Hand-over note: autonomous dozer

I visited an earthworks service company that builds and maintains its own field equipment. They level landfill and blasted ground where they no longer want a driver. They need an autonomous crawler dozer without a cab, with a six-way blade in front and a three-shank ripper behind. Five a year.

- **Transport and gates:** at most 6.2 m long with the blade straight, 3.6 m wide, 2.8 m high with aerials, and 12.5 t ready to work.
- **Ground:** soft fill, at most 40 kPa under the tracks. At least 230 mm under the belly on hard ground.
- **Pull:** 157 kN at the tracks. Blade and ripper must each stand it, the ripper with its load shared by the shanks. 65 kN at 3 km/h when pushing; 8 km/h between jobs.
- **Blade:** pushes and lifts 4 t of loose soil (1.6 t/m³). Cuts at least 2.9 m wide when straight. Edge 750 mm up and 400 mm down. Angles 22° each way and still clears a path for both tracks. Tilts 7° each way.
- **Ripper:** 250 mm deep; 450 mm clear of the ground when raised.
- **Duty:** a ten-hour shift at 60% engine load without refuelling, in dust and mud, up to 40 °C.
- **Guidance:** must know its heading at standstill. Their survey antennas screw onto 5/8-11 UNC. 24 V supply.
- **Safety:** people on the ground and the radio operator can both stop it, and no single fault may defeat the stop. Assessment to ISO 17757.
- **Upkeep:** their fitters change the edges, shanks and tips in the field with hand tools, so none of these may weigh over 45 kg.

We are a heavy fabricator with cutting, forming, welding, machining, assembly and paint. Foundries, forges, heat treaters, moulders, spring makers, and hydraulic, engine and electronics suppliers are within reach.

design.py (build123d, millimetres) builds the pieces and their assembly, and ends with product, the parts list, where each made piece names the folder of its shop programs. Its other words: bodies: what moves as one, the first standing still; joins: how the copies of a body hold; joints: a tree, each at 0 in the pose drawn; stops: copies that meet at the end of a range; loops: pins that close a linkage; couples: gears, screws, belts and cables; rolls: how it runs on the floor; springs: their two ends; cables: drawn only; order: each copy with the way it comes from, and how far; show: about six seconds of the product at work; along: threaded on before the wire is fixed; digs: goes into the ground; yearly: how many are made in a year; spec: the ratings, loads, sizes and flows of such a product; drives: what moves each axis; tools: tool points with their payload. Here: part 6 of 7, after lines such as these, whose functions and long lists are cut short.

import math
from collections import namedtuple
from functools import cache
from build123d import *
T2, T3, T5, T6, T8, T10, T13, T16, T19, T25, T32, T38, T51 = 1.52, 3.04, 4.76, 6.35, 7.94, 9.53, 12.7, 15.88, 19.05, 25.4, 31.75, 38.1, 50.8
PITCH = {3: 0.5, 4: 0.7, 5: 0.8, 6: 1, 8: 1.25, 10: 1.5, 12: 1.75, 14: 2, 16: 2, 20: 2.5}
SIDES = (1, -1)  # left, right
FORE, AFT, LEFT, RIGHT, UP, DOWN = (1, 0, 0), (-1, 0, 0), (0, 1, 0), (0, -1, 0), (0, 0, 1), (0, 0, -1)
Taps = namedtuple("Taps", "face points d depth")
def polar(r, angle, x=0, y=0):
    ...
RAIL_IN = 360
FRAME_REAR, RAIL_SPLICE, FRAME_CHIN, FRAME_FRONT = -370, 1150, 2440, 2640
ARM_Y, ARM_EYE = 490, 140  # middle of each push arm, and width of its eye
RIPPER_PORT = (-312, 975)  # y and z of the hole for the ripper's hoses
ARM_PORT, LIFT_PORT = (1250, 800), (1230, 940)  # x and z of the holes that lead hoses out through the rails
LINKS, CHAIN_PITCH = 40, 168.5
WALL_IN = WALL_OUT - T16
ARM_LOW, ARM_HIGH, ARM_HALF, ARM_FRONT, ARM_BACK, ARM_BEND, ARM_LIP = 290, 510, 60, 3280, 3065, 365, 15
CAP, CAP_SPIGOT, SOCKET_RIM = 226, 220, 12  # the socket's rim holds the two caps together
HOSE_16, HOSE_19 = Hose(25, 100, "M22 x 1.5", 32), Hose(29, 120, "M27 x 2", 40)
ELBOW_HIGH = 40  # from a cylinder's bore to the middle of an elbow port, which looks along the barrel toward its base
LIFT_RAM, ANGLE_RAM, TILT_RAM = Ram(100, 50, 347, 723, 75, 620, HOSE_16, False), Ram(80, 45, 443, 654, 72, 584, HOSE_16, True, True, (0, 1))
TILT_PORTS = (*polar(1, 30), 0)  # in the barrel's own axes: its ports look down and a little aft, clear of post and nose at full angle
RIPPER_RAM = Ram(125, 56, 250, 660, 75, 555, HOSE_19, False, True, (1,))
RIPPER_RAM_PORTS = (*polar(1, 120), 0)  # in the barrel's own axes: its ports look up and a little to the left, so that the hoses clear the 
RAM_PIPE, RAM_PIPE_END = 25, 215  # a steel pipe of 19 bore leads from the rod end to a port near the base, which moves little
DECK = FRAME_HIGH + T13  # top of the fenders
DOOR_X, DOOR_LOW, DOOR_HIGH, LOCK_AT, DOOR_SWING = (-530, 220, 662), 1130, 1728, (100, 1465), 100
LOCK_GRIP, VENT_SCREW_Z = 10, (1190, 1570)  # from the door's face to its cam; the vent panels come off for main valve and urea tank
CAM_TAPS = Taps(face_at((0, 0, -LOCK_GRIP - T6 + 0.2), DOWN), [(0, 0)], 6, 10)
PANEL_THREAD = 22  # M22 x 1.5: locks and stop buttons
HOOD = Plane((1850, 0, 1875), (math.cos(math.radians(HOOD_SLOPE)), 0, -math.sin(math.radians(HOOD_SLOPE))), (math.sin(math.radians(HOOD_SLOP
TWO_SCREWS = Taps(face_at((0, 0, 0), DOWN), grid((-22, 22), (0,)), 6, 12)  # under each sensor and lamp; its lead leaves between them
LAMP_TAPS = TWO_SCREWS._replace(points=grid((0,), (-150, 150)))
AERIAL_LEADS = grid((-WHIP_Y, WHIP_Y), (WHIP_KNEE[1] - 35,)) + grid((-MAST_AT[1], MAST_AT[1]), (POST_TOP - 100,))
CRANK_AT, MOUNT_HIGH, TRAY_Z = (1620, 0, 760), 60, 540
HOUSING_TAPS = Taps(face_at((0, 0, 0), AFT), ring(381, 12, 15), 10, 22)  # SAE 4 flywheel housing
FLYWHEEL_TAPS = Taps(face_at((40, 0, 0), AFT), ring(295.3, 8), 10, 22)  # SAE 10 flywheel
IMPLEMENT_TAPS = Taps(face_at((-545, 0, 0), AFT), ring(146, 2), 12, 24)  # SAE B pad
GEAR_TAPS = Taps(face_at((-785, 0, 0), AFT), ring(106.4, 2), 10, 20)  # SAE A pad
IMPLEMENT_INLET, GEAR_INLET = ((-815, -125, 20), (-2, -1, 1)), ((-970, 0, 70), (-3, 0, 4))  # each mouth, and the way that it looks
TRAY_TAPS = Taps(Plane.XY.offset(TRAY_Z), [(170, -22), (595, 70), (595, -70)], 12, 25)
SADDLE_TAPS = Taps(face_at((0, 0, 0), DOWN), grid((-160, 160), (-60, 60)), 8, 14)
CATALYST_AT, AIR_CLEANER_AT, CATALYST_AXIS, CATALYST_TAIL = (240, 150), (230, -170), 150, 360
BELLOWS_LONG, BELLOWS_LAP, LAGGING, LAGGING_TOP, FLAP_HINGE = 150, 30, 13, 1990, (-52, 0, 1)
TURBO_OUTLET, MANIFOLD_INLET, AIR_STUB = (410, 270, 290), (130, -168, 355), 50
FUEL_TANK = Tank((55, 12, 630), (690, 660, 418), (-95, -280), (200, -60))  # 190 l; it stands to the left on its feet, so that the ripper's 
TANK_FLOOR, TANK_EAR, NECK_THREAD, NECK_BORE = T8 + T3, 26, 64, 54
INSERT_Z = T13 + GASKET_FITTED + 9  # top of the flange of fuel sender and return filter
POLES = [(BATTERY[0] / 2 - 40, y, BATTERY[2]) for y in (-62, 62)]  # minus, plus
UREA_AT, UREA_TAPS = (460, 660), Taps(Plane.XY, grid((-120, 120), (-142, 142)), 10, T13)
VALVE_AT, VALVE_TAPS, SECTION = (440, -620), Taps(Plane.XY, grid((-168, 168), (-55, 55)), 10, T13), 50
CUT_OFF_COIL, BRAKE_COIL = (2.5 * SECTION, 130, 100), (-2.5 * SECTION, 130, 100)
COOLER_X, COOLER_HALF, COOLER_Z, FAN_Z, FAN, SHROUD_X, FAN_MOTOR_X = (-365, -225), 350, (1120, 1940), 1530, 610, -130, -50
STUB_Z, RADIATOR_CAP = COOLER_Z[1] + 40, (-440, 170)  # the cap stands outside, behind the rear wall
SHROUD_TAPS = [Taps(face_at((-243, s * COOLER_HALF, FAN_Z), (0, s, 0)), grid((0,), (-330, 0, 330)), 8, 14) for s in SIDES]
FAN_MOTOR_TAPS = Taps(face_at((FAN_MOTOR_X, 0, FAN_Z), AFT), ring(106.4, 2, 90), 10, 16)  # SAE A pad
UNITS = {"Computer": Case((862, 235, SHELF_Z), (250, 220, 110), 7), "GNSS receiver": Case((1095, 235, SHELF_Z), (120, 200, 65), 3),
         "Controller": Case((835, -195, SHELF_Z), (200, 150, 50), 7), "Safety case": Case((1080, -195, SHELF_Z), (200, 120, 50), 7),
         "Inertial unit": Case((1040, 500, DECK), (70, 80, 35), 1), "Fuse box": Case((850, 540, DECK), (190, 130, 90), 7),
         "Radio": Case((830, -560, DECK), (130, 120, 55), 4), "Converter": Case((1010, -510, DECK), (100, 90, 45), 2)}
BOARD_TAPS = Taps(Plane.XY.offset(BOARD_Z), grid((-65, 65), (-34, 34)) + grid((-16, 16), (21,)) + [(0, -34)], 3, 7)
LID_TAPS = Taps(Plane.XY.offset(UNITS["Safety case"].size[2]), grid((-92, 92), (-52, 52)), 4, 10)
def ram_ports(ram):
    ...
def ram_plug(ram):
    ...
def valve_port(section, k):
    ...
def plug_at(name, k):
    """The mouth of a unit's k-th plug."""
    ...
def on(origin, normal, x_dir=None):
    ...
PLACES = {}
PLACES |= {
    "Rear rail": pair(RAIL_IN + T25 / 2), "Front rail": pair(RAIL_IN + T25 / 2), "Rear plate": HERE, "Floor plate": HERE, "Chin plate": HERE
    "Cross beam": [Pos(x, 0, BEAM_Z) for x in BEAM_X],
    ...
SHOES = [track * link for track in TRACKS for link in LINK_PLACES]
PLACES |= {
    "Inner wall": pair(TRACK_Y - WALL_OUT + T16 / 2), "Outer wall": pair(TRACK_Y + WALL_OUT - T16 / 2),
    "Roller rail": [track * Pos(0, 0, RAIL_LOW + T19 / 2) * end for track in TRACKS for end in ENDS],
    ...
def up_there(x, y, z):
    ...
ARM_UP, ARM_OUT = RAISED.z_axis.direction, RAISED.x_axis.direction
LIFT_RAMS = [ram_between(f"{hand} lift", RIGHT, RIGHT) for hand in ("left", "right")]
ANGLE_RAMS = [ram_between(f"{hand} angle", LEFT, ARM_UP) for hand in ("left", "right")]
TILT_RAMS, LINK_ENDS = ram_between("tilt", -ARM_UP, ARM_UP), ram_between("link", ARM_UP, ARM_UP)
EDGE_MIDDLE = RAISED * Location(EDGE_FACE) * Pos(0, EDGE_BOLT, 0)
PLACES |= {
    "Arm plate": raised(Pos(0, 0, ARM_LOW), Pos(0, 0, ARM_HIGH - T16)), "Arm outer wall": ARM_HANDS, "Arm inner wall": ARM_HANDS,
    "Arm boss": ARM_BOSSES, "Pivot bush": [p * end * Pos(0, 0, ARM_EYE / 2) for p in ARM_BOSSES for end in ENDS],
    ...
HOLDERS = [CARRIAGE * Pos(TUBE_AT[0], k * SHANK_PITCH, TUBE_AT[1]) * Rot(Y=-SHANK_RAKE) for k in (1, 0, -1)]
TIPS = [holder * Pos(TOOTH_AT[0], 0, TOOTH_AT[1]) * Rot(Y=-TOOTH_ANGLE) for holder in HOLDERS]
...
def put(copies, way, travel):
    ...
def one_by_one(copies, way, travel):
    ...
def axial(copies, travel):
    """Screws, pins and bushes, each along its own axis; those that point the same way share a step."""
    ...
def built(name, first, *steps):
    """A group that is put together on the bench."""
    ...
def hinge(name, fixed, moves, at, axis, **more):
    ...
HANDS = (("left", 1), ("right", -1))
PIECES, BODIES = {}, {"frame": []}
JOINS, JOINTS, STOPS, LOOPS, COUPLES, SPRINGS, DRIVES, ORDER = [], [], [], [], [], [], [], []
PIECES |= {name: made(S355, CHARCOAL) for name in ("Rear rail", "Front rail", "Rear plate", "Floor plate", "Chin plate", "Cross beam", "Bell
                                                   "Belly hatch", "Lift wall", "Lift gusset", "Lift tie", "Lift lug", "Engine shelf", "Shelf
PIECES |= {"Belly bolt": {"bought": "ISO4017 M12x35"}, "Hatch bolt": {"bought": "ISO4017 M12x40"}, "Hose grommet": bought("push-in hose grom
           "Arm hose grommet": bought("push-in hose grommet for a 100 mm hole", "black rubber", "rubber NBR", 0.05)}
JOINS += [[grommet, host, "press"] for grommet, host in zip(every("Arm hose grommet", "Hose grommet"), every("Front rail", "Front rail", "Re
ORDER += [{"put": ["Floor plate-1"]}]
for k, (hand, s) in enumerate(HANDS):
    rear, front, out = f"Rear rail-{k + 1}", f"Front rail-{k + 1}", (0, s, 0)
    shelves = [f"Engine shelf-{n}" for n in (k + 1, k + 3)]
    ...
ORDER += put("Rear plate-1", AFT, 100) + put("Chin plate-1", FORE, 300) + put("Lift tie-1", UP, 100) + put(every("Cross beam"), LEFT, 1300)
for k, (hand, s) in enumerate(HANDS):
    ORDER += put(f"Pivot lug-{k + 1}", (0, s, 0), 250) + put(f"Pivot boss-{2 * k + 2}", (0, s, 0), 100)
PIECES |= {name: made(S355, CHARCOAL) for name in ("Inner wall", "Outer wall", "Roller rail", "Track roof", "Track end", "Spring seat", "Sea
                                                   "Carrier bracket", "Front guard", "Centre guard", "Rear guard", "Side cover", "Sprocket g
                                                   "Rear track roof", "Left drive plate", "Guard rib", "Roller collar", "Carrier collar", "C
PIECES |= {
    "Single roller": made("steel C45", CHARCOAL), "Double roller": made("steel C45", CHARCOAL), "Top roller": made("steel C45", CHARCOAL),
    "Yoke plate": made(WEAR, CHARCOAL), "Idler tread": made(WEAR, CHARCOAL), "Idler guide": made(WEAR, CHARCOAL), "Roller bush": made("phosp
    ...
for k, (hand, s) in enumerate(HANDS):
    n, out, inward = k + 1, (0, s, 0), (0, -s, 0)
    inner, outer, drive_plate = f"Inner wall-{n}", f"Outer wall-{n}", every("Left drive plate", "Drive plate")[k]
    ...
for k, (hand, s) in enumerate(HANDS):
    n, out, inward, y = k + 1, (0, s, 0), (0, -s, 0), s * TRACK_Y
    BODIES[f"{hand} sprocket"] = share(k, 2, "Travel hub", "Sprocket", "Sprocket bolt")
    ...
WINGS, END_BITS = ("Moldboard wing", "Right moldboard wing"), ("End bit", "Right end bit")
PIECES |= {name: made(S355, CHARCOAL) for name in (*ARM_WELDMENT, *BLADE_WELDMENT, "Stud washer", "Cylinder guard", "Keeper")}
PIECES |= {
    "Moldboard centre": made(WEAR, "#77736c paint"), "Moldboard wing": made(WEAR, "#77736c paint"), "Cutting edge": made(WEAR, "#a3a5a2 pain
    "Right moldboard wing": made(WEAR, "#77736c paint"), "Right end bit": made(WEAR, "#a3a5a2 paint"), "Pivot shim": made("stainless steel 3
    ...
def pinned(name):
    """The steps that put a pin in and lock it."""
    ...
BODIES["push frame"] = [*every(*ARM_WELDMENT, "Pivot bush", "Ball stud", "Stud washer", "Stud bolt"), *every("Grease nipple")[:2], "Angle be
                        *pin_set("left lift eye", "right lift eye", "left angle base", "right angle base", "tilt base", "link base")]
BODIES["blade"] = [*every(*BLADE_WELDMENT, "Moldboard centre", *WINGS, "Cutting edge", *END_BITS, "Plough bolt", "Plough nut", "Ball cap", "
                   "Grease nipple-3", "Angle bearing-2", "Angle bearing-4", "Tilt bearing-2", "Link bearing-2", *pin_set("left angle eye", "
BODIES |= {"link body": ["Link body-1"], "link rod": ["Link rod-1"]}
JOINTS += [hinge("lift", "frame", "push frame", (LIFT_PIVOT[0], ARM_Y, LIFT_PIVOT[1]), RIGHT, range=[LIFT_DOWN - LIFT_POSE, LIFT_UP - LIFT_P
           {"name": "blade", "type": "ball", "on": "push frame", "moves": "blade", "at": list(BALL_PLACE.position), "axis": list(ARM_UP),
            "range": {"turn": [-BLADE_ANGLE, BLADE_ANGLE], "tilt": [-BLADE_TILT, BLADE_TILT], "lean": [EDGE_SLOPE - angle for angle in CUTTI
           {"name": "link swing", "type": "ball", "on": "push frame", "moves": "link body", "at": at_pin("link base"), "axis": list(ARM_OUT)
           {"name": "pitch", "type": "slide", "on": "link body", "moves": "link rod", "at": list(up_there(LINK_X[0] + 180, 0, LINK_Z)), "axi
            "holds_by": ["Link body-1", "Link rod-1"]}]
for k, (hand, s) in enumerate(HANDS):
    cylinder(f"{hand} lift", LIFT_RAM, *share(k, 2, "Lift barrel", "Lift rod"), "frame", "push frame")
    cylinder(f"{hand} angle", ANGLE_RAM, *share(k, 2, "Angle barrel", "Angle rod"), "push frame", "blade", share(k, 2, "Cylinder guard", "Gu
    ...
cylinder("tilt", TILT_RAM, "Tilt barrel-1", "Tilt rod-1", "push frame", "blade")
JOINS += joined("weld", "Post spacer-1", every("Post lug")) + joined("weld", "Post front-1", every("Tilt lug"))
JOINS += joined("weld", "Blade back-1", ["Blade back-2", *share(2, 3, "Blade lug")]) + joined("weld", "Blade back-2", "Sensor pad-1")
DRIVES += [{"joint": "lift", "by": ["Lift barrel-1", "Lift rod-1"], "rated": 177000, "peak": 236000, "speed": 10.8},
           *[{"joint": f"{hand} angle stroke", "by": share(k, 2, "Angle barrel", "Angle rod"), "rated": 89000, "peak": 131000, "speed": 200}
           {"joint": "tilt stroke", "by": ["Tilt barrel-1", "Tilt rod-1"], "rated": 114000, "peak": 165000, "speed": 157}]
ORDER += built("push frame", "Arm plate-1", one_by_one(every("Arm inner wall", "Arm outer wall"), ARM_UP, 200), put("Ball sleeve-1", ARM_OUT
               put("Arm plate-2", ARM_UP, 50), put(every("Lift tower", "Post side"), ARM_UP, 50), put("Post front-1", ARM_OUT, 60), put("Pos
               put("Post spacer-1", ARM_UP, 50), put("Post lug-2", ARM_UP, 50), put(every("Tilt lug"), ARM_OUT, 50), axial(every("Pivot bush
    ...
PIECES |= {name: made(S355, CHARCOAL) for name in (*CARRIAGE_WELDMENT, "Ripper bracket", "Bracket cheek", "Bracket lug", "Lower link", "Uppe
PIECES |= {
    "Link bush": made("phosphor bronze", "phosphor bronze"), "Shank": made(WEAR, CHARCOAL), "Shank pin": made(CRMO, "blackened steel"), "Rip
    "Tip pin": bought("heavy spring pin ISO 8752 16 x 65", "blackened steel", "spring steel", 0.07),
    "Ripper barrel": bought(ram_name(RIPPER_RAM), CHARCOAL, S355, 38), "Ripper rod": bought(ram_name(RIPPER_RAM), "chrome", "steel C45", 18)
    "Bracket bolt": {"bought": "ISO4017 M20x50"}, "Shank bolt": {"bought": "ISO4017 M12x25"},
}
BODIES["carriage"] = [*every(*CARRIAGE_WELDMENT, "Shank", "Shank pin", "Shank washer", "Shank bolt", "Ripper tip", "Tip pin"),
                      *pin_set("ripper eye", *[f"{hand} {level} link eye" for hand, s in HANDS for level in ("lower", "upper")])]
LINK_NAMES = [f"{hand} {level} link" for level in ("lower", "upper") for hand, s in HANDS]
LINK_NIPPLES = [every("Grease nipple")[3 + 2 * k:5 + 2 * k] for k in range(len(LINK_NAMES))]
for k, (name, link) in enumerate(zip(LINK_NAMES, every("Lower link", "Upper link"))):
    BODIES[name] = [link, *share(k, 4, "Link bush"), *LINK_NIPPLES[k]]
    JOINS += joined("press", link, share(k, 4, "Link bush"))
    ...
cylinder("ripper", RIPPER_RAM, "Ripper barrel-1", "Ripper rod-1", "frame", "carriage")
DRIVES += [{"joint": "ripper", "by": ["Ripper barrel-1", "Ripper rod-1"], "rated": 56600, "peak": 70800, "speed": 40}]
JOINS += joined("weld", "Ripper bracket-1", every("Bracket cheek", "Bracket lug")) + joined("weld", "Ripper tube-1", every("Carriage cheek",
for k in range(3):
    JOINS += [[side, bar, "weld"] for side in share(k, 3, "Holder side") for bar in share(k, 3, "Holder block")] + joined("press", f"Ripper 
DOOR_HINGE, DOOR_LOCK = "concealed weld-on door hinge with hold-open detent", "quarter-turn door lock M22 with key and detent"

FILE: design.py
PIECES |= {name: made(S355, CHARCOAL) for name in ("Left fender", "Right fender", "Outrigger", "Hoop foot", "Hoop post", "Hoop beam", "Roof bar", "Door pillar", "Skin lug", "Mast foot", "Mast post",
                                                   "Post cap", "Mast base", "Mast tube", "Mast cap", "Cheek tab", "Grille strip", "Chamfer strap", "Stay pad")}
PIECES |= {name: made(SHEET, SLATE) for name in ("Roof", "Roof louvre", "Exhaust louvre", "Roof fin", "Rear wall", "Rear grille", "Box liner", "Vent panel",
                                                 *[f"{hand} {name}" for name in ("shoulder", "cheek", "box cap", "box front") for hand in ("Left", "Right")])}
PIECES |= {name: made(SHEET, WHITE) for name in ("Left box corner", "Right box corner", "Left door", "Right door", "Hood top", "Hood nose", "Hood bow", "Hood side", "Hood frame",
                                                 "Left hood door", "Right hood door", "Pod top", "Pod side")}
PIECES |= {name: made(SHEET, BLACK) for name in ("Left intake", "Right intake", "Nose mask", "Grille slat")}
PIECES |= {
    "Whip bracket": made(S355, SLATE), "Lock cam": made("stainless steel 304", "stainless steel"), "Grommet": bought("push-in cable grommet for an 18 mm hole", "black rubber", "rubber EPDM", 0.003),
    "Hinge leaf": bought(DOOR_HINGE, "steel", "mild steel S235", 0.15), "Hinge arm": bought(DOOR_HINGE, "steel", "mild steel S235", 0.35),
    "Lock body": bought(DOOR_LOCK, "black plastic", "zinc", 0.15) | male(PANEL_THREAD, 1.5, 0, -LOCK_GRIP),
    "Lock barrel": bought(DOOR_LOCK, "chrome", "zinc", 0.03, CAM_TAPS),
    "Panel nut": bought("panel nut M22 x 1.5", "zinc steel", "mild steel S235", 0.01) | female(PANEL_THREAD, 1.5, 0, 5),
    "Stop button": bought("emergency stop button 22 mm, two break contacts, 24 V 3 A, IP67", "#c8201c plastic", "PA6", 0.09) | male(PANEL_THREAD, 1.5, 0, -14),
    "GNSS antenna": bought("multi-band GNSS antenna with 5/8-11 UNC mount, 5 V 0.1 A", "#eeeee8 plastic", "ASA", 1.4) | female(15.88, 2.309, 0, 22),
    "Antenna bolt": bought("hexagon bolt 5/8-11 UNC x 1 in", "zinc steel", "bolt steel 23MnB4", 0.07) | male(15.88, 2.309, 0, -25.4),
    "Whip": bought("radio whip aerial with M12 stud", "white plastic", "ASA", 0.15) | male(12, 1.75, 0, -22),
    "Lidar": bought("16-beam lidar with mounting spacer, 24 V 10 W, IP67", "#2b3038 plastic", "aluminium 6061-T6", 1.1, TWO_SCREWS),
    "Camera": bought("wide-angle Ethernet camera, 24 V 5 W, IP67", "white paint", "aluminium A380", 0.7, TWO_SCREWS),
    "Head lamp": bought("LED light bar with green and amber mode lights, 24 V 36 W", "#aab2ba plastic", "PC", 0.5, LAMP_TAPS._replace(depth=9)),
    "Rear lamp": bought("LED work and tail lamp with green and amber mode lights, 24 V 18 W", "#b0392c plastic", "PC", 0.3, TWO_SCREWS),
    "Rear sensor": bought("wide-angle radar and camera for people detection, 24 V 8 W, IP69K", "black plastic", "PBT-GF30", 0.6, TWO_SCREWS),
    "Horn": bought("horn and travel alarm, 107 dB, 24 V 20 W, IP67", "black plastic", "PA6-GF30", 0.4, TWO_SCREWS), "Grille bolt": {"bought": "ISO4017 M8x16"}, "Chamfer screw": {"bought": "ISO7380 M8x12"},
    "Fender bolt": {"bought": "ISO4017 M12x30"}, "Hoop bolt": {"bought": "ISO4017 M10x20"}, "Skin bolt": {"bought": "ISO4017 M10x25"}, "Cheek bolt": {"bought": "ISO4017 M10x25"},
    "Cheek screw": {"bought": "ISO7380 M8x12"}, "Vent screw": {"bought": "ISO7380 M6x10"}, "Mast bolt": {"bought": "ISO4762 M8x20"},
    "Hood bolt": {"bought": "ISO4017 M10x16"}, "Roof screw": {"bought": "ISO7380 M8x12"}, "Hood screw": {"bought": "ISO7380 M8x12"}, "Bow screw": {"bought": "ISO7380 M8x12"},
    "Sensor screw": {"bought": "ISO7380 M6x10"}, "Cam screw": {"bought": "ISO7380 M6x8"}, "Whip nut": {"bought": "ISO4032 M12"},
}

# Power pack, tanks, cooling and controls
ENGINE = "four-cylinder turbo diesel 3.4 l for charge-air cooling, 91 kW at 2200 rpm, 530 N m, with SAE 4 housing, engine controller, starter 24 V 5 kW and alternator 80 A"
TRAVEL_PUMP = "tandem closed-circuit axial-piston pump 2 x 53 cm3, 42.5 MPa, electric displacement controls 24 V 0.8 A, SAE C"
FAN_MOTOR, SAFETY_CASE = "hydraulic gear motor 11 cm3, SAE A, with relief and reversing valve 24 V 0.8 A", "die-cast enclosure 200 x 120 x 50, IP67, with seven cable glands"
RAIN_CAP = "clamp-on exhaust rain cap with hinged flap, for 76 mm pipe"
PIECES |= {name: made(S355, CHARCOAL) for name in ("Pump adapter", "Engine tray", "Tank bearer", "Fuel tank foot", "Oil tank foot", "Tank ring", "Tank spud", "Tank boss", "Battery curb", "Control shelf")}
PIECES |= {name: made(SHEET, BLACK) for name in ("Fuel tank tub", "Fuel tank lid", "Oil tank tub", "Oil tank lid", "Tank baffle", "Filler bracket", "Battery strap", "Fan shroud", "Fan guard", "Fan bracket")}
PIECES |= {
    "Filler neck": made(S355, BLACK) | male(NECK_THREAD, 2, 38, 60), "Exhaust pipe": made("stainless steel 304", "stainless steel"), "Safety board": made("FR4", "green"),
    "Exhaust stay": made("stainless steel 304", "stainless steel"), "Exhaust lagging": bought("exhaust lagging, 13 mm glass-fibre wrap for 650 C, with tie wires", "#b9b6ad paint", "fabric", 0.9),
    "Exhaust bellows": bought("lined exhaust bellows for 76 mm pipe, with a weld end and a band clamp", "stainless steel", "stainless steel 304", 1.1),
    "Rain cap": bought(RAIN_CAP, "stainless steel", "stainless steel 304", 0.17), "Rain flap": bought(RAIN_CAP, "stainless steel", "stainless steel 304", 0.1),
    "Drain plug": bought("magnetic drain plug M20 with bonded seal", "zinc steel", "steel C45", 0.1) | male(20, PITCH[20], 0, -16),
    "Sight glass": bought("oil sight glass M20 with low-level switch, 24 V 0.1 A", "aluminium", "aluminium 6061-T6", 0.05) | male(20, PITCH[20], 0, -16),
    "Engine mount": bought("bonded rubber engine mount M16, 2.5 kN", "black rubber", "mild steel S235", 1.2, Taps(Plane.XY.offset(MOUNT_HIGH), [(0, 0)], 16, 28)),
    "Engine": bought(ENGINE, "#4b5157 paint", "cast iron", 285, HOUSING_TAPS, TRAY_TAPS), "Crankshaft": bought(ENGINE, "steel", CRMO, 58, FLYWHEEL_TAPS),
    "Coupling": bought("elastomer flywheel coupling SAE 10, 800 N m, hub for SAE C spline", "#d9862b plastic", "PA6-GF30", 3.5),
    "Travel pump": bought(TRAVEL_PUMP, "#25282c paint", "ductile iron", 66, IMPLEMENT_TAPS), "Pump shaft": bought(TRAVEL_PUMP, "steel", CRMO, 1.5),
    "Implement pump": bought("load-sensing axial-piston pump 47 cm3, 103 l/min, 26 MPa, SAE B", "#25282c paint", "ductile iron", 24, GEAR_TAPS),
    "Gear pump": bought("double gear pump 22 + 14 cm3 for charge and fan, SAE A", "aluminium", "aluminium A356", 5.5),
    "Catalyst": bought("insulated oxidation and SCR catalyst with urea doser", "stainless steel", "stainless steel 304", 32, SADDLE_TAPS),
    "Air cleaner": bought("two-stage air cleaner with in-line precleaner", "black plastic", "PP-GF30", 4.5, SADDLE_TAPS),
    "Fuel filter": bought("fuel filter with water separator", "#d8d8d2 paint", "aluminium A380", 2),
    "Filler cap": bought("vented filler cap M64 x 2 with gasket", "black plastic", "PA6-GF30", 0.12) | female(NECK_THREAD, 2, 42, 60),
    "Ring gasket": bought("flange gasket 150 x 96 x 2", "black rubber", "rubber NBR", 0.03),
    "Battery switch": bought("battery pole clamp with 24 V switch, 300 A fuse and insulating cover", "#b0231c plastic", "PBT-GF30", 0.35),
    "Fuel sender": bought("fuel pick-up and return with level sender, 24 V", "aluminium", "aluminium A380", 0.9),
    "Return filter": bought("in-tank return filter 10 um, 240 l/min", "aluminium", "aluminium A380", 3),
    "Main valve": bought("electro-proportional valve, four sections, 120 l/min, load-sensing, main and port reliefs 26 MPa, float on lift, work ports M22 x 1.5 and M27 x 2, coils 24 V 0.8 A, with pilot cut-off and parking-brake valve", "#25282c paint", "ductile iron", 34),
    "Battery": bought("lead-acid battery 12 V 150 Ah", "black plastic", "PP", 40), "Urea tank": bought("urea tank 27 l with heated header and dosing pump", "#e8e6dc plastic", "HDPE", 6),
    "Cooler": bought("side-by-side radiator, charge-air cooler and oil cooler with cold bypass, 110 kW", "aluminium", "aluminium 3003-H14", 56, *SHROUD_TAPS),
    "Fan motor": bought(FAN_MOTOR, "aluminium", "aluminium A356", 4, Taps(Plane.XY, FAN_MOTOR_TAPS.points, FAN_MOTOR_TAPS.d, 16)),
    "Fan shaft": bought(FAN_MOTOR, "steel", CRMO, 0.7) | male(12, 1.75, 104, 122), "Fan": bought("axial fan 610 mm, seven blades", "black plastic", "PA6-GF30", 3),
    "Computer": bought("fanless autonomy computer on damped feet, 24 V 150 W, IP67", "#5a6068 paint", "aluminium 6063-T6", 6),
    "GNSS receiver": bought("dual-antenna RTK GNSS receiver, 24 V 8 W, IP67", "#d9b21f paint", "aluminium A380", 1.6),
    "Controller": bought("mobile machine controller, 24 current outputs of 3 A in two separately fed banks, two watchdog contacts, four CAN ports, 24 V, IP67", "aluminium", "aluminium A380", 1.5),
    "Inertial unit": bought("inertial measuring unit with CAN, 24 V 1 W, IP69K", "black plastic", "aluminium A380", 0.3),
    "Fuse box": bought("power distribution box 24 V with starter stud, 150 A main fuse, 100 A alternator fuse and twelve fused outputs", "black plastic", "PBT-GF30", 1.4),
    "Radio": bought("remote control receiver with two-channel stop output, reset contact and cellular modem, 24 V 10 W", "#d9862b plastic", "PC", 0.9),
    "Converter": bought("isolated DC converter 24 V to 24 V 240 W, IP67", "aluminium", "aluminium 6063-T6", 0.8),
    "Safety case": bought(SAFETY_CASE, "aluminium", "aluminium A380", 0.65, LID_TAPS, BOARD_TAPS), "Safety lid": bought("gasketed lid for die-cast enclosure 200 x 120", "aluminium", "aluminium A380", 0.25),
    **{name: {"bought": size} for size, names in {
        "ISO4017 M12x20": ["Mount bolt", "Tray bolt"], "ISO4017 M16x40": ["Engine bolt"], "ISO4017 M10x25": ["Coupling bolt", "Gear pump bolt"], "ISO4017 M10x40": ["Adapter bolt"], "ISO4017 M16x45": ["Pump bolt"],
        "ISO4017 M12x30": ["Implement pump bolt"], "ISO4017 M12x35": ["Deck bolt"], "ISO4017 M8x16": ["Saddle bolt", "Shroud bolt", "Stay bolt"], "ISO4017 M8x20": ["Ring screw"],
        "ISO4017 M10x20": ["Filter bolt", "Tank bolt", "Valve bolt", "Urea tank bolt", "Fan motor bolt", "Strap bolt"], "ISO7040 M12": ["Fan nut"], "ISO4762 M6x12": ["Unit screw"],
        "ISO4762 M4x12": ["Lid screw"], "ISO4762 M3x6": ["Board screw"]}.items() for name in names},
}
BODIES |= {"crank": every("Crankshaft", "Coupling", "Coupling bolt", "Pump shaft"), "fan": every("Fan shaft", "Fan", "Fan nut"), "rain flap": ["Rain flap-1"]}
BODIES["blade"] += ["Inertial unit-2", *every("Unit screw")[-4:]]
JOINTS += [hinge("crank", "frame", "crank", CRANK_AT, FORE), hinge("fan", "frame", "fan", FAN_PLACE.position, FORE),
           hinge("rain flap", "frame", "rain flap", (EXHAUST_END * Pos(FLAP_HINGE)).position, RIGHT, range=[0, 75], holds_by="load")]
STOPS += [{"joint": "rain flap", "at": 0, "between": ["Rain flap-1", "Exhaust pipe-1"]}]
DRIVES += [{"joint": "crank", "by": ["Engine-1", "Crankshaft-1"], "rated": 395, "peak": 530, "speed": 13200},
           {"joint": "fan", "by": ["Fan motor-1", "Fan shaft-1"], "rated": 22, "peak": 33, "speed": 15000}]
JOINS += [[bearer, rail, "weld"] for bearer in every("Tank bearer") for rail in every("Rear rail")] + joined("weld", "Fan shroud-1", every("Fan guard", "Fan bracket"))
JOINS += joined("clamp", "Exhaust bellows-1", "Catalyst-1") + joined("weld", "Hoop beam-3", "Stay pad-1")
JOINS += [[piece, "Exhaust pipe-1", kind] for piece, kind in (("Exhaust stay-1", "weld"), ("Exhaust bellows-1", "weld"), ("Rain cap-1", "clamp"), ("Exhaust lagging-1", "tie"))]
JOINS += joined("weld", "Left fender-1", every("Battery curb")) + joined("clamp", "Battery-2", "Battery switch-1")
JOINS += joined("weld", "Filler bracket-1", ["Oil tank lid-1", "Filler neck-1", "Tank spud-2"]) + joined("weld", "Oil tank tub-1", every("Tank baffle", "Tank boss"))
ORDER += put(every("Tank bearer"), UP, 500)
for k, name in enumerate(("Fuel", "Oil")):
    tub, lid, feet, fittings = f"{name} tank tub-1", f"{name} tank lid-1", every(f"{name} tank foot"), [f"Tank ring-{k + 1}", *(["Tank spud-1"], ["Tank spud-3", "Tank spud-4", "Filler neck-2"])[k]]
    filler = put("Filler bracket-1", UP, 30) + axial(["Filler neck-1", "Tank spud-2", *every("Tank boss")], 30) + axial(every("Filler cap", "Drain plug", "Sight glass"), 30)
    JOINS += joined("weld", tub, [lid, *feet]) + joined("weld", lid, fittings)
    ORDER += built(f"{name} tank", tub, put("Tank baffle-1", UP, 350) * k, put(lid, UP, 450), put(feet, DOWN, 30), axial(fittings, 30), filler * k, put(f"Ring gasket-{k + 1}", UP, 30),
                   put(("Fuel sender-1", "Return filter-1")[k], UP, 430), axial(share(k, 2, "Ring screw"), 25))
ORDER += put("@Fuel tank", UP, 500) + axial(share(0, 2, "Tank bolt"), 460)

ORDER += axial(every("Hose grommet", "Arm hose grommet"), 35)
for k in (0, 1):
    ORDER += [{"put": [f"Track chain-{k + 1}"], "in_place": "wound"}]
    for n in reversed(range(k * LINKS, (k + 1) * LINKS)):
        ORDER += put(f"Shoe-{n + 1}", -SHOES[n].z_axis.direction, 40) + axial(share(n, len(SHOES), "Shoe bolt"), 40)
for k, (hand, s) in enumerate(HANDS):
    plate = f"{hand.title()} fender-1"
    JOINS += joined("weld", plate, share(k, 2, "Outrigger"))
    ORDER += built(f"{hand} fender", plate, put(share(k, 2, "Outrigger"), DOWN, 50)) + put(f"@{hand} fender", UP, 300) + axial(share(k, 2, "Fender bolt"), 40)

ORDER += put(every("Battery curb"), UP, 40) + put(every("Engine mount"), UP, 450) + axial(every("Mount bolt"), 450) + axial(every("Fuel filter"), 100) + axial(every("Filter bolt"), 130)
ORDER += built("tray", "Catalyst-1", put("Engine tray-1", DOWN, 50), put("Air cleaner-1", UP, 50), axial(every("Saddle bolt"), 25))
ORDER += built("power pack", every("Engine", "Crankshaft"), put("Coupling-1", AFT, 60), axial(every("Coupling bolt"), 60), put("Pump adapter-1", AFT, 30), axial(every("Adapter bolt"), 50))
ORDER += put("@power pack", UP, 700) + axial(every("Engine bolt"), 45)
ORDER += [{"put": every("Travel pump", "Pump shaft"), "path": [[-520, 0, 0], [0, 0, 500]]}] + axial(every("Pump bolt"), 46)  # the pumps go in behind the lift tie, and forward under it
ORDER += put("Implement pump-1", AFT, 30) + axial(every("Implement pump bolt"), 36) + put("Gear pump-1", AFT, 30) + axial(every("Gear pump bolt"), 35)
ORDER += put("@tray", UP, 100) + axial(every("Tray bolt"), 40)
ORDER += built("fan drive", "Fan shroud-1", put("Fan guard-1", FORE, 50), put("Fan bracket-1", FORE, 50), put(every("Fan motor", "Fan shaft"), FORE, 140), axial(every("Fan motor bolt"), 25), put("Fan-1", AFT, 150), axial(["Fan nut-1"], 30))
ORDER += put(["Cooler-1", "Control shelf-1", "Main valve-1", "Urea tank-1", *every("Battery")], UP, 100) + put("@Oil tank", UP, 100) + put(every("Battery strap", "Battery switch"), UP, 250)
ORDER += axial(every("Deck bolt", "Valve bolt", "Urea tank bolt", "Strap bolt") + share(1, 2, "Tank bolt"), 40) + put("@fan drive", FORE, 100) + axial(every("Shroud bolt"), 25)
ORDER += put([f"{name}-1" for name in UNITS], UP, 50) + axial(every("Unit screw")[:-4], 130) + put("Safety board-1", UP, 50) + axial(every("Board screw"), 50) + put("Safety lid-1", UP, 20) + axial(every("Lid screw"), 20)

for k in range(3):
    JOINS += [[post, other, "weld"] for post, foot in zip(share(k, 3, "Hoop post"), share(k, 3, "Hoop foot")) for other in (foot, f"Hoop beam-{k + 1}")] + joined("weld", f"Hoop beam-{k + 1}", every("Roof bar"))
ORDER += built("body frame", "Roof bar-1", put(every("Hoop beam"), DOWN, 50), put("Roof bar-2", UP, 50), put(every("Hoop post"), DOWN, 100), put(every("Hoop foot"), DOWN, 50), put("Stay pad-1", DOWN, 30))
ORDER += built("exhaust", "Exhaust pipe-1", put("Exhaust stay-1", UP, 150), put(every("Rain cap", "Rain flap"), UP, 50), put("Exhaust bellows-1", FORE, 50), [{"put": ["Exhaust lagging-1"], "in_place": "wound"}])
ORDER += put("@exhaust", AFT, 100) + put("@body frame", UP, 1100) + axial(every("Hoop bolt"), 30) + axial(every("Stay bolt"), 25)
# Nose mask and hood
JOINS += joined("weld", "Nose mask-1", every("Grille slat")) + joined("weld", "Hood top-1", ["Hood bow-1", "Pod top-1", *every("Hood side", "Pod side")])
JOINS += joined("weld", "Hood nose-1", every("Hood side")) + joined("weld", "Pod top-1", every("Pod side"))
WALL_GROMMETS, HOOD_GROMMETS = every("Grommet")[:len(AERIAL_LEADS)], every("Grommet")[len(AERIAL_LEADS):]
JOINS += joined("press", "Rear wall-1", WALL_GROMMETS) + joined("press", "Hood top-1", HOOD_GROMMETS)
SCREWED = [share(k, len(SENSORS) + 1, "Sensor screw") for k in range(len(SENSORS) + 1)]
ORDER += built("mask", "Nose mask-1", put(every("Grille slat"), AFT, 60)) + put("@mask", FORE, 400)
ORDER += built("pod", "Pod top-1", put("Pod side-1", LEFT, 30), put("Pod side-2", RIGHT, 30), axial(every("Camera"), 30), axial(SCREWED[1] + SCREWED[2], 15), axial(["Lidar-1"], 60), axial(SCREWED[0], 15))
ORDER += built("hood", "Hood top-1", put("Hood bow-1", -HOOD.z_dir, 150), put("Hood nose-1", HOOD.z_dir, 150), put("Hood bow-2", -HOOD.z_dir, 150), axial(every("Bow screw"), 20),
               *[put(f"Hood side-{k + 1}", (0, s, 0), 50) + put(f"Hood frame-{k + 1}", (0, -s, 0), 50) + put(f"{hand.title()} hood door-1", (0, s, 0), 50) for k, (hand, s) in enumerate(HANDS)],
               put(every("Chamfer strap"), -HOOD.z_dir, 60), axial(every("Hood screw", "Chamfer screw") + HOOD_GROMMETS, 20), put("@pod", HOOD.z_dir, 50), axial(["Head lamp-1"], 20), axial(SCREWED[-1], 15))
ORDER += put("@hood", UP, 900) + axial(every("Hood bolt"), 25)
# Housing, with its doors
HOUSING = [one_by_one(every("Roof louvre", "Exhaust louvre"), UP, 100), put("Rear wall-1", AFT, 50), put(every("Grille strip"), FORE, 30)]
JOINS += joined("weld", "Roof-1", ["Rear wall-1", *every("Roof louvre", "Exhaust louvre")]) + joined("weld", "Rear wall-1", every("Grille strip"))
for k, (hand, s) in enumerate(HANDS):
    n, out, inward, door, lock = k + 1, (0, s, 0), (0, -s, 0), f"{hand} door", f"{hand} lock"
    top, cap, corner, front, leaf = (f"{hand.title()} {name}-1" for name in ("shoulder", "box cap", "box corner", "box front", "door"))
    pillars, lugs = share(k, 2, "Door pillar"), share(2 * k, 4, "Skin lug")
    JOINS += joined("weld", top, ["Roof-1", "Rear wall-1", cap, *share(k, 2, "Roof fin", "Cheek tab")]) + joined("weld", cap, [corner, front, f"Box liner-{n}"])
    JOINS += joined("weld", corner, [front, f"Box liner-{n}", pillars[0], lugs[0], *share(k, 2, "Hinge leaf")]) + joined("weld", front, [pillars[1], lugs[1]])
    JOINS += joined("weld", "Rear wall-1", share(k, 2, "Box liner", "Whip bracket")) + joined("weld", f"Mast post-{n}", share(k, 2, "Box liner", "Mast foot", "Post cap"))
    JOINS += joined("weld", leaf, share(k, 2, "Hinge arm")) + joined("weld", f"Mast tube-{n}", share(k, 2, "Mast base", "Mast cap"))
    BODIES |= {door: [leaf, f"Panel nut-{n}", *share(k, 2, "Hinge arm", "Lock body")], lock: share(k, 2, "Lock barrel", "Lock cam", "Cam screw")}
    JOINTS += [hinge(door, "frame", door, HINGES[2 * k].position, (0, 0, s), range=[0, DOOR_SWING], after={lock: 90}, holds_by=[f"Lock cam-{n}", pillars[0]]),
               hinge(lock, door, lock, LOCKS[k].position, LEFT, holds_by=share(k, 2, "Lock body", "Lock barrel"))]
    STOPS += [{"joint": door, "at": 0, "between": [leaf, pillars[0]]}, {"joint": door, "at": DOOR_SWING, "between": [f"Hinge arm-{2 * k + 1}", corner]}]
    HOUSING += [put(top, (0, s * 0.6, 0.8), 100), put(f"Roof fin-{n}", UP, 50), put(share(k, 2, "Cheek tab"), DOWN, 50), put(f"Box liner-{n}", AFT, 50), put(front, AFT, 100), put(corner, out, 200),
                put(cap, (0, s * 0.6, 0.8), 100), put(pillars + lugs, inward, 50), put(f"Mast post-{n}", AFT, 300), put(f"Mast foot-{n}", DOWN, 50),
                put(f"Post cap-{n}", UP, 50), put(f"Whip bracket-{n}", AFT, 50), put(share(k, 2, "Hinge leaf", "Hinge arm"), inward, 50), put(leaf, out, 50)]
FITTINGS = [axial(every("Lock body", "Lock barrel", "Stop button"), 60), axial(every("Panel nut"), 45), put("Lock cam-1", RIGHT, 20), put("Lock cam-2", LEFT, 20), axial(every("Cam screw"), 15),
            axial(every("Rear lamp", "Rear sensor", "Horn", "Whip"), 30), axial([screw for some in SCREWED[3:-1] for screw in some], 15), axial(every("Whip nut") + WALL_GROMMETS, 20)]
ORDER += built("housing", "Roof-1", *HOUSING, *FITTINGS) + put("@housing", UP, 1200) + axial(every("Roof screw") + share(0, 2, "Skin bolt"), 25) + axial(share(1, 2, "Skin bolt"), 25)
ORDER += put("Rear grille-1", AFT, 100) + axial(every("Grille bolt"), 25)
for k, (hand, s) in enumerate(HANDS):
    cheek, intake, lugs = f"{hand.title()} cheek-1", f"{hand.title()} intake-1", share(2 * k + 1, 4, "Skin lug")
    JOINS += joined("weld", cheek, [intake, *lugs])
    ORDER += built(f"{hand} cheek", cheek, put(intake, FORE, 100), put(lugs, DOWN, 50)) + put([f"@{hand} cheek", f"Vent panel-{k + 1}"], (0, s, 0), 600)
    ORDER += axial(share(k, 2, "Cheek bolt", "Cheek screw", "Vent screw"), 25)
    ORDER += built(f"{hand} mast", f"Mast tube-{k + 1}", put(f"Mast base-{k + 1}", DOWN, 30), put(f"Mast cap-{k + 1}", UP, 30), put(f"GNSS antenna-{k + 1}", UP, 30), put(f"Antenna bolt-{k + 1}", DOWN, 520))
    ORDER += put(f"@{hand} mast", UP, 50) + axial(share(k, 2, "Mast bolt"), 300)

ORDER += put("@push frame", ARM_OUT, 1400) + put(every("Pivot shim"), (-0.8, 0, 0.6), 130) + axial(every("Pivot pin"), 296) + axial(every("Pivot bolt"), 40)
for k, (hand, s) in enumerate(HANDS):
    ORDER += put(share(k, 2, "Lift barrel", "Lift rod"), UP, 150) + pinned(f"{hand} lift base") + pinned(f"{hand} lift eye")
ORDER += built("blade", "Blade back-1", put("Blade back-2", RIGHT, 50), put(every("Blade rib"), ARM_OUT, 300), one_by_one(every("Edge bolster"), EDGE_MIDDLE.z_axis.direction, 50),
               put("Moldboard centre-1", ARM_OUT, 300), put(every(*WINGS), ARM_OUT, 300), put("End plate-1", LEFT, 50), put("End plate-2", RIGHT, 50), put(every("Ball socket", "Blade lug", "Sensor pad"), -ARM_OUT, 50), put("Link upright-1", ARM_UP, 50),
               put(every("Link lug"), -ARM_OUT, 50), put(every("Link gusset"), ARM_UP, 200), one_by_one(every("Cutting edge", *END_BITS), EDGE_MIDDLE.z_axis.direction, 50),
               axial(every("Plough bolt"), 70), axial(every("Plough nut"), 30), axial(["Grease nipple-3"], 20))
ORDER += put("@blade", ARM_OUT, 300) + pinned("left angle eye") + pinned("right angle eye") + pinned("tilt eye") + pinned("link eye")
for k, (hand, s) in enumerate(HANDS):
    ORDER += [{"put": [half], "path": [list(ARM_OUT * -(SOCKET_RIM + 3)), [0, s * 150, 0]]} for half in share(k, 2, "Cap shim", "Ball cap")]
ORDER += one_by_one(every("Cap bolt"), -ARM_OUT, 65)
ORDER += built("ripper bracket", "Ripper bracket-1", put(every("Bracket cheek", "Bracket lug"), AFT, 50)) + put("@ripper bracket", AFT, 200) + axial(every("Bracket bolt"), 60)
ORDER += put(every("Ripper barrel", "Ripper rod"), AFT, 200) + pinned("ripper base")
for k, (name, link) in enumerate(zip(LINK_NAMES, every("Lower link", "Upper link"))):
    ORDER += built(name, link, axial(share(k, 4, "Link bush") + LINK_NIPPLES[k], 40)) + put(f"@{name}", AFT, 200) + pinned(f"{name} base")
SHANK_DOWN = -HOLDERS[0].z_axis.direction
ORDER += built("carriage", "Ripper tube-1", put("Holder side-3", LEFT, 900), put(share(1, 3, "Holder block"), SHANK_DOWN, 250), put("Holder side-4", RIGHT, 900),
               *[one_by_one([f"Carriage lug-{k + 1}", *share(k, 2, "Carriage cheek"), f"Holder side-{2 + 3 * k}"], (0, s, 0), 900) + put(share(2 * k, 3, "Holder block"), (0, s, 0), 100)
                 + one_by_one([f"Holder side-{1 + 5 * k}", f"Tube cap-{k + 1}"], (0, s, 0), 100) for k, s in enumerate(SIDES)],
               put(every("Shank"), SHANK_DOWN, 250), axial(every("Shank pin"), 100), axial(every("Shank washer"), 20), axial(every("Shank bolt"), 35),
               put(every("Ripper tip"), TIPS[0].x_axis.direction, 90), axial(every("Tip pin"), 90))
ORDER += put("@carriage", AFT, 200) + [step for name in ("ripper", *LINK_NAMES) for step in pinned(f"{name} eye")]

ORDER += put(every("Belly guard", "Belly hatch"), DOWN, 100) + axial(every("Belly bolt", "Hatch bolt"), 50)
ORDER += axial(["Inertial unit-2"], 30) + axial(every("Unit screw")[-4:], 20)

# ---------------------------------------------------------------- Hoses and looms
# Oil: the travel pumps (2 x 116 l/min, 42.5 MPa) each feed one travel motor in a closed circuit. The implement pump (103 l/min, 26 MPa) feeds the main valve,
#   whose four sections work ripper, tilt, angle and lift, and whose return goes to the filter. The gear pumps give charge, pilot and brake pressure and drive the fan.
#   The pump's line and the ripper cylinder take the pump's whole flow, in 3/4 inch hose; each lift, angle and tilt cylinder takes up to 60 l/min, in 5/8 inch hose.
#   The cases of the travel motors drain through the pump's case; that hot oil (48 l/min) and the fan's return (31 l/min) pass the cooler on their way to the filter.
# Air: cleaner, turbocharger, charge-air cooler, inlet manifold.
# Hoses and leads that share a mouth are teed or spliced there. End fittings, hose clips, terminal boots and the clamps that hold each run every 300 mm are left out
# Rails:
#   24 V battery    two 12 V 150 Ah in series; 50 mm2 from the switch and 300 A fuse on the plus pole to the starter (5 kW, 210 A) and the 150 A main fuse;
#                   25 mm2 from the alternator (80 A) to its own 100 A fuse
#   24 V control    fuse 30 A, 4 mm2, to the controller: two coils on each valve section (0.8 A each), gear shift, fan reverse, head lamp 1.5 A, rear lamps 2 x 0.75 A, mode lights,
#                   and the horn (0.8 A), which sounds before each start and in reverse; its inputs are the travel motors' speed pickups, the fuel sender and the oil level switch;
#                   CAN to engine controller, urea header, both inertial units, the position sensors of the angle and ripper cylinders, and computer
#   24 V clean      fuse 15 A, 2.5 mm2, through the converter (10 A) to the computer (6.3 A), which feeds lidar, cameras, rear sensor, GNSS receiver and radio (1.9 A in all)
#   24 V stop       fuse 7.5 A, 1 mm2, to the safety board: both stop buttons, the radio's stop contacts and the controller's watchdog lie in series in each of two channels,
#                   each with a force-guided relay that holds itself. Once opened, they stay out until reset is pressed on the radio console, and a welded contact bars the reset.
#   24 V drive      through both relays to the controller's second bank, the only supply of the travel pumps' coils and of the parking-brake valve (2.4 A). Without it the springs
#                   centre the pumps and set both brakes, and the controller drops its commands. It also sets the brakes itself whenever it halts.
#   24 V run        through both relays to the pilot cut-off on the main valve (1.2 A) and the engine controller's run input (0.1 A). Without it the spools close and the engine stops.
HOSE, LOOM, LIVE = "black rubber", "#202020 plastic", "#b0231c plastic"
LANE, BUNDLE_Z = 16, ARM_HIGH + 38  # hoses that run together lie so far off their common middle; on a push arm the angle hoses lie over the tilt hoses
RAIL_TURN_Y, BIGHT_Z, BUNDLE_X = RAIL_IN - 110, 560, 1680  # where hoses turn toward a hole in a rail, how low they hang outside it, and their first clamp on the arm
RIPPER_LANE = (FUEL_TANK.at[1] - FUEL_TANK.size[1] / 2 - T3 - RAIL_IN) / 2  # midway between the fuel tank and the right rail
CABLES = []


def mouth(place, point, way, body="frame"):
    """Where a hose or lead starts or ends, and the way that it leaves from there."""
    return body, (place * Pos(point)).position, (place * on(point, way)).z_axis.direction


def run(d, finish, start, *points):
    *between, end = points
    marks = [p if isinstance(p[0], str) else ("frame", p) for p in between]
    spots = [start[1], *[Vector(mark[1]) for mark in marks], end[1]]
    ways = [mark[2] if len(mark) > 2 else (b - a).normalized() + (c - b).normalized() for mark, a, b, c in zip(marks, spots, spots[1:], spots[2:])]
    CABLES.append({"d": d, "finish": finish, "through": [[body, [round(v, 1) for v in spot], [round(v, 3) for v in Vector(way).normalized()]]
                                                         for body, spot, way in zip([start[0], *[mark[0] for mark in marks], end[0]], spots, [start[2], *ways, -end[2]])]})


def bends(radius, *points):
    """The marks of a run that goes straight from corner to corner, and round each at that radius, up to its last point."""
    corners = [p if isinstance(p[0], str) else ("frame", Vector(p)) for p in points]
    marks = corners[:1]
    for (_, a, *_), (body, b), (_, c, *_) in zip(corners, corners[1:-1], corners[2:]):
        come, go = (b - a).normalized(), (c - b).normalized()
        angle, inward = come.get_angle(go), (go - come * come.dot(go)).normalized()
        centre, count = b + (inward - come * math.tan(math.radians(angle / 2))) * radius, math.ceil(angle / 25)
        for cos, sin in [polar(1, angle * n / count) for n in range(count + 1)]:
            spot = centre + (come * sin - inward * cos) * radius
            if min((spot - marks[-1][1]).length, (spot - c).length) > 2:
                marks.append((body, spot, come * cos + inward * sin))
    return [*marks[1:], (*corners[-1][:2], corners[-1][1] - corners[-2][1])]


def lay(hose, *points, bow=()):
    """A pressure hose, clamped from its port to the last of the points; from there it flexes in a bow to a port that moves."""
    *marks, clamp = bends(hose.bend, *points)
    run(hose.d, HOSE, points[0], *marks, *([clamp, *bow] if bow else points[-1:]))


def plug(name, k):
    return mouth(UNIT_PLACES[name], plug_at(name, k), LEFT)


def on_pack(point, way):
    return mouth(CRANK, point, way)


def ram_port(place, ram, k, body, ports=LEFT):
    if k in ram.elbows:
        return mouth(place, Vector(ports) * (ram.bore / 2 + ELBOW_HIGH) + Vector(0, 0, ram_ports(ram)[k] - ram.hose.boss / 2), DOWN, body)
    return mouth(place, Vector(ports) * (ram.bore / 2 + 25) + Vector(0, 0, ram_ports(ram)[k]), ports, body)


def ram_sensor(place, ram, body, ports):
    return mouth(place, Vector(ports) * (ram.bore / 2 + 25) + Vector(0, 0, ram_plug(ram)), ports, body)


def cooler_stub(k):
    return mouth(Location(), (COOLER_X[1] + 45, COOLER_STUBS[k][0], STUB_Z), FORE)


def before(port, out, back=0):
    """A point so far out from a port, and so far back along the machine."""
    return port[0], port[1] + port[2] * out - Vector(back, 0, 0)

def along_arm(x, y, z=BUNDLE_Z - LANE):
    return "push frame", up_there(x, y, z)


# The ways from the valve's ports, by section and port: how high each hose rises and the x and y where it turns down, then its corners between the rails
BAY_WAYS = [[[(175, 410, -170)], [(140, 410, -265)]],  # ripper
            [[(185, 445, -260), (665, -55, 1035), (895, 215, 930)], [(140, 445, -325), (645, -95, 965), (895, 215, 895)]],  # tilt
            [[(225, 485, -225), (650, -40, 1075), (950, 155, 935)], [(180, 485, -280), (660, -145, 955), (950, 135, 870)],  # left angle
             [(150, 485, -315), (635, -280, 910), (1095, -290, 880)], [(120, 485, -360), (620, -300, 870), (1090, -270, 855)]],  # right angle
            [[(230, 515, -205), (715, -135, 990), (965, 145, 960)], [(180, 515, -215), (725, -170, 940), (980, 120, 930)],  # left lift
             [(150, 515, -305), (705, -265, 990)], [(120, 515, -355), (695, -300, 945)]]]  # right lift


def over_fender(port, rise, x, y):
    top = before(port, rise)
    return port, top, (x, y, top[1].Z)


def from_valve(section, k):
    """Over the fender's edge and down between the rails."""
    arch, *corners = BAY_WAYS[section][k]
    return *over_fender(mouth(VALVE, valve_port(section, k), UP), *arch), *corners


def through_rail(s, x, z, y):
    """The corners on either side of a hole in a rail."""
    return (x, s * RAIL_TURN_Y, z), (x, s * y, z)


def down_to_arm(s, up, out):
    """It hangs in a bight behind the pivot, from which the arm draws as it goes down. On the arm it lies so far up and out from the middle of the bundle."""
    x, y = ARM_PORT[0] + up, ARM_Y + out
    return *through_rail(s, x, ARM_PORT[1] + out, y), (x, s * y, BIGHT_Z + up), along_arm(BUNDLE_X, s * y, BUNDLE_Z + up)


for k, (hand, s) in enumerate(HANDS):
    motor = PLACES["Travel motor"][k]
    for i, (x, y, z) in enumerate(TRAVEL_PORTS[2 * k:2 * k + 2]):
        lane, port_x = s * (300 - 45 * i), 45 - 90 * i
        run(32, HOSE, on_pack((x, y, z), (0, s, 0)), ("frame", (CRANK_AT[0] + x - 170, lane, CRANK_AT[2] + z - 70), (-1, 0, -0.3)), ("frame", (720, lane, 572), AFT),
            ("frame", (port_x + 190, lane, 565), AFT), mouth(motor, (port_x, 0, -WALL_IN - 265), DOWN))
    run(12, HOSE, mouth(VALVE, (-125 + 18 * s, 85, 40), LEFT), (330 + 18 * s, -380, 1130), (500, -200 + 20 * s, 1090), (540, -150 + 20 * s, 800), (480, s * 120, 585), (150, s * 170, 575),
        mouth(motor, (0, -s * 36, -WALL_IN - 265), DOWN))  # brake release
    run(6, LOOM, plug("Controller", 1), (790, -15 + 6 * s, 1070), (740, s * 180, 960), (600, s * 200, 600), (300, s * 205, 480), (30, s * 330, 470), mouth(motor, (0, s * 36, -WALL_IN - 265), DOWN))  # speed pickup, gear shift
    run(17, HOSE, mouth(motor, (70, s * 34, -WALL_IN - 265), DOWN), (190, s * 190, 520), (480, s * 160, 555), (720, s * 160, 555), (1000, s * 170, 590), on_pack((-480, s * 110, -65), (0, s, 0)))  # case drain
    upper = BUNDLE_Z + LANE
    lift_ends = [ram_port(LIFT_RAMS[k][0], LIFT_RAM, i, f"{hand} lift barrel") for i in (0, 1)]
    # Each hose's last clamp, and its slack for the swing of the barrel
    lift_bows = ([(1310, s * 505, 865), (1390, s * 520, 800), before(lift_ends[0], 130, 70)], [(1320, s * 465, 850), (1450, s * 490, 745), before(lift_ends[1], 195, 275)])
    angle_bows = ([along_arm(1935, s * (ARM_Y + LANE), upper), along_arm(2140, s * (ARM_Y + LANE), 660)], [along_arm(2600, s * (ARM_Y - LANE), upper), along_arm(2805, s * 560, 570)])
    for i, lane in enumerate((LANE, -LANE)):
        clamp, *bow = lift_bows[i]
        lay(LIFT_RAM.hose, *from_valve(3, 2 * k + i), *through_rail(s, LIFT_PORT[0], LIFT_PORT[1] + lane, abs(clamp[1])), clamp, bow=[*bow, lift_ends[i]])
        clamp, *bow = angle_bows[i]
        lay(ANGLE_RAM.hose, *from_valve(2, 2 * k + i), *down_to_arm(s, LANE, lane), clamp, bow=[*bow, ram_port(ANGLE_RAMS[k][0], ANGLE_RAM, i, f"{hand} angle barrel", RIGHT)])
    way = [(930, s * 20, 1070), ((1195, 195, 885), (1120, -190, 930))[k], *down_to_arm(s, 2 * LANE, 0), along_arm(1900, s * ARM_Y, upper + LANE)]
    run(6, LOOM, plug("Controller", 5), way[0], *bends(HOSE_16.bend, *way), along_arm(2350, s * 498, 572), along_arm(2630, s * 510, 564),
        ram_sensor(ANGLE_RAMS[k][0], ANGLE_RAM, f"{hand} angle barrel", RIGHT))
TILT_WAYS = ([along_arm(2735, ARM_Y - LANE), along_arm(2835, 410), along_arm(3035, 210, 535), along_arm(3200, 165, 585)],
             [along_arm(2760, ARM_Y + LANE), along_arm(2795, 495), along_arm(2905, 415), along_arm(3010, 225, 580), along_arm(3110, 195, 635)])
RIPPER_ENDS = (ram_port(RIPPER_RAMS[0], RIPPER_RAM, 0, "ripper barrel", RIPPER_RAM_PORTS),
               mouth(RIPPER_RAMS[0], Vector(RIPPER_RAM_PORTS) * (RIPPER_RAM.bore / 2 + ELBOW_HIGH + RIPPER_RAM.hose.boss / 2) + Vector(0, 0, RAM_PIPE_END), RIPPER_RAM_PORTS, "ripper barrel"))
RIPPER_BOWS = ([(-470, -245, 960), (-500, -110, 945), (-455, 70, 800)], [(-490, -210, 995), (-460, 35, 965), (-460, 130, 810)])
for i, lane in enumerate((-LANE, LANE)):
    knee, clamp, *bow = TILT_WAYS[i]
    lay(TILT_RAM.hose._replace(bend=HOSE_19.bend), *from_valve(1, 1 - i), *down_to_arm(1, -LANE, lane), knee, clamp, bow=[*bow, ram_port(TILT_RAMS[0], TILT_RAM, i, "tilt barrel", TILT_PORTS)])
    y, z = RIPPER_PORT[0], RIPPER_PORT[1] + lane
    lay(RIPPER_RAM.hose, *from_valve(0, i), (560, RIPPER_LANE, z), (-300, RIPPER_LANE, z), (FRAME_REAR - T25 / 2, y, z), bow=[*RIPPER_BOWS[i], RIPPER_ENDS[i]])
RIPPER_PLUG = ram_sensor(RIPPER_RAMS[0], RIPPER_RAM, "ripper barrel", RIPPER_RAM_PORTS)
run(6, LOOM, plug("Controller", 4), (860, -20, 1070), (715, -95, 995), (585, -335, 1050), ("frame", (370, RIPPER_LANE, 1020), AFT), ("frame", (-270, RIPPER_LANE, 1020), AFT),
    ("frame", (FRAME_REAR - T25 / 2, RIPPER_PORT[0] + 22, RIPPER_PORT[1] + 8), (-1, 0.1, -0.7)), (-490, -95, 905), (-525, 90, 750), before(RIPPER_PLUG, 155, 125), RIPPER_PLUG)
# Supply and return
run(63, HOSE, mouth(SPUDS[3], (0, 0, 50), UP), ("frame", (345, -190, 1143), FORE), ("frame", (590, -190, 965), (0.55, 0, -0.85)), on_pack(*IMPLEMENT_INLET))
run(63, HOSE, mouth(SPUDS[2], (0, 0, 50), UP), ("frame", (300, -60, 1143), (1, 0.3, 0)), ("frame", (530, -10, 1010), (0.55, 0, -0.85)), on_pack(*GEAR_INLET))
PUMP_OUTLET = on_pack((-670, -110, 30), RIGHT)
lay(HOSE_19, PUMP_OUTLET, before(PUMP_OUTLET, 145), (695, -220, 1005), *over_fender(mouth(VALVE, (125, 45, 155), UP), 140, 595, -325)[::-1])
run(32, HOSE, mouth(VALVE, (-125, -45, 155), UP), ("frame", (315, -665, 1295), UP), mouth(RINGS[1], (75, 0, INSERT_Z + 30), FORE))
run(28, HOSE, on_pack((-330, -45, 110), UP), ("frame", (1190, -75, 965), (-1, -0.2, 0)), (860, -110, 975), (665, -110, 1100), (560, -150, 1600), (250, -230, 1940), cooler_stub(2))  # case drain
run(32, HOSE, cooler_stub(3), (20, -400, 1930), (45, -630, 1720), mouth(RINGS[1], (0, 0, INSERT_Z + 60), UP))
run(10, HOSE, on_pack((-675, 0, 135), UP), (850, -80, 950), (670, -170, 1020), (640, -300, 1300), (600, -560, 1370), mouth(VALVE, (125, -45, 155), UP))  # load sense
run(12, HOSE, on_pack((-860, 60, -14), LEFT), (740, 110, 850), (660, -120, 1040), (570, -350, 1150), mouth(VALVE, (112, 85, 35), LEFT))  # pilot and brake supply
run(17, HOSE, on_pack((-860, 60, -14), LEFT), (830, 170, 790), (1050, 190, 860), on_pack((-400, 110, 70), LEFT))  # charge
run(17, HOSE, on_pack((-930, 60, -14), LEFT), (620, 150, 850), (520, 100, 1250), (330, 20, 1500), mouth(FAN_PLACE, (-8, 0, -146), DOWN))
run(17, HOSE, mouth(FAN_PLACE, (32, 0, -146), DOWN), (230, -100, 1660), (110, -195, 1915), cooler_stub(2))
# Coolant, air, fuel and urea
for k, (stub, lane) in enumerate(((55, -15), (-55, -85))):
    run(45, HOSE, on_pack((75, stub, 360), AFT), (1380, lane, 1330), (1050, lane, 1800), (650, lane, STUB_Z), cooler_stub(k))
run(60, HOSE, on_pack(TURBO_OUTLET, DOWN), ("frame", (1825, 280, 845), AFT), (1530, 285, 1040), (1330, 295, 1380), (1050, 295, 1800), (650, 290, STUB_Z), cooler_stub(4))
run(60, HOSE, cooler_stub(5), (650, -160, STUB_Z), (1050, -165, 1800), (1380, -168, 1320), on_pack(MANIFOLD_INLET, AFT))
run(55, HOSE, mouth(AIR_CLEANER, (260, 0, 130), FORE), (2370, 30, 1370), (2290, 255, 1190), on_pack((440, 235, 380), FORE))
run(63, HOSE, mouth(SPUDS[1], (0, 0, 50), UP), (-70, -480, 1480), (-43, -310, 1340), mouth(SPUDS[0], (0, 0, 50), UP))  # filler
run(10, HOSE, mouth(RINGS[0], (75, 0, INSERT_Z + 11), FORE), (560, -90, 1060), (1000, -165, 1042), (1600, -300, 1042), (2300, -300, 1060), mouth(FILTERS[1], (40, 0, 66), FORE))
run(10, HOSE, mouth(FILTERS[1], (0, 0, 115), UP), mouth(FILTERS[0], (0, 0, 115), UP))
run(10, HOSE, mouth(FILTERS[0], (0, 25, 66), LEFT), (2540, 150, 1130), (2480, -120, 1120), on_pack((700, -180, 250), FORE))
run(10, HOSE, on_pack((480, -180, 250), AFT), (1900, -270, 1020), (1600, -280, 1042), (1000, -150, 1042), (560, -75, 1062), mouth(RINGS[0], (47.5, 25, INSERT_Z + 11), FORE))
run(8, HOSE, mouth(Pos(*UREA_AT, DECK), (70, 0, 395), UP), (800, 400, 1620), (1500, 270, 1680), (1980, 170, 1690), mouth(CATALYST, (200, 0, CATALYST_AXIS + 150), UP))


# Battery cables and supplies
def pole(k, s):
    return mouth(BATTERIES[k] * Pos(POLES[s > 0]), (0, 0, 20), UP)


run(12, LIVE, pole(0, 1), (168, 672, 1365), pole(1, -1))
run(14, LIVE, mouth(BATTERY_SWITCH, (0, 0, 50), UP), (200, 640, 1520), (430, 440, 1420), (660, 355, 1310), (768, 365, 1170), plug("Fuse box", 6))
run(14, LOOM, pole(0, -1), (300, 400, 1380), (560, 300, 1120), (800, 290, 1045), (1400, 215, 1045), on_pack((60, 152, 152), (0, 1, 1)))  # earth
run(8, LOOM, pole(0, -1), (330, 440, 1380), (720, 360, 1230), (796, 400, 1130), plug("Fuse box", 5))
run(14, LIVE, plug("Fuse box", 4), (855, 358, 1225), (1120, 220, 1260), (1400, 60, 1060), (1700, -260, 930), on_pack((270, -205, 115), AFT))  # starter
run(10, LIVE, plug("Fuse box", 3), (890, 385, 1190), (1300, 345, 1150), (1700, 340, 1000), (2050, 320, 930), on_pack((560, 230, 210), AFT))  # alternator
run(8, LIVE, plug("Fuse box", 2), (860, 370, 1230), (900, -100, 1240), (990, -380, 1160), plug("Converter", 0))
run(9, LIVE, plug("Fuse box", 1), (880, 365, 1215), (780, 90, 1235), (758, -20, 1140), plug("Controller", 0))
run(7, LIVE, plug("Fuse box", 0), (950, 380, 1220), (1002, 90, 1200), plug("Safety case", 0))
run(8, LIVE, plug("Converter", 1), (1020, -360, 1170), (990, -100, 1185), (960, 30, 1135), plug("Computer", 0))
# Controller
run(14, LOOM, plug("Controller", 2), (755, 5, 1160), (670, -130, 1210), (545, -380, 1150), mouth(VALVE, (75, 145, 60), LEFT))
for spool in range(4):  # on from coil to coil
    x = valve_port(spool, 0)[0]
    run(6, LOOM, mouth(VALVE, (x, 145, 60), LEFT), (VALVE_AT[0] + x + 25, VALVE_AT[1] + 165, DECK + 85), (VALVE_AT[0] + x + 25, VALVE_AT[1], DECK + 170), (VALVE_AT[0] + x + 25, VALVE_AT[1] - 165, DECK + 85),
        mouth(VALVE, (x, -145, 60), RIGHT))
run(6, LOOM, plug("Controller", 2), (770, -20, 1180), (600, -290, 1290), (340, -400, 1230), mouth(VALVE, BRAKE_COIL, LEFT))
run(6, LOOM, plug("Controller", 1), (740, -20, 1210), (560, -400, 1420), (330, -710, 1400), mouth(PLACES["Sight glass"][0], (0, 0, 18), UP))
for x in (-190, -465):
    run(8, LOOM, plug("Controller", 3), (860, -10, 1075), (1020, 0, 990), ("frame", (CRANK_AT[0] + x - 60, 0, 975), FORE), on_pack((x, 0, 160), UP))
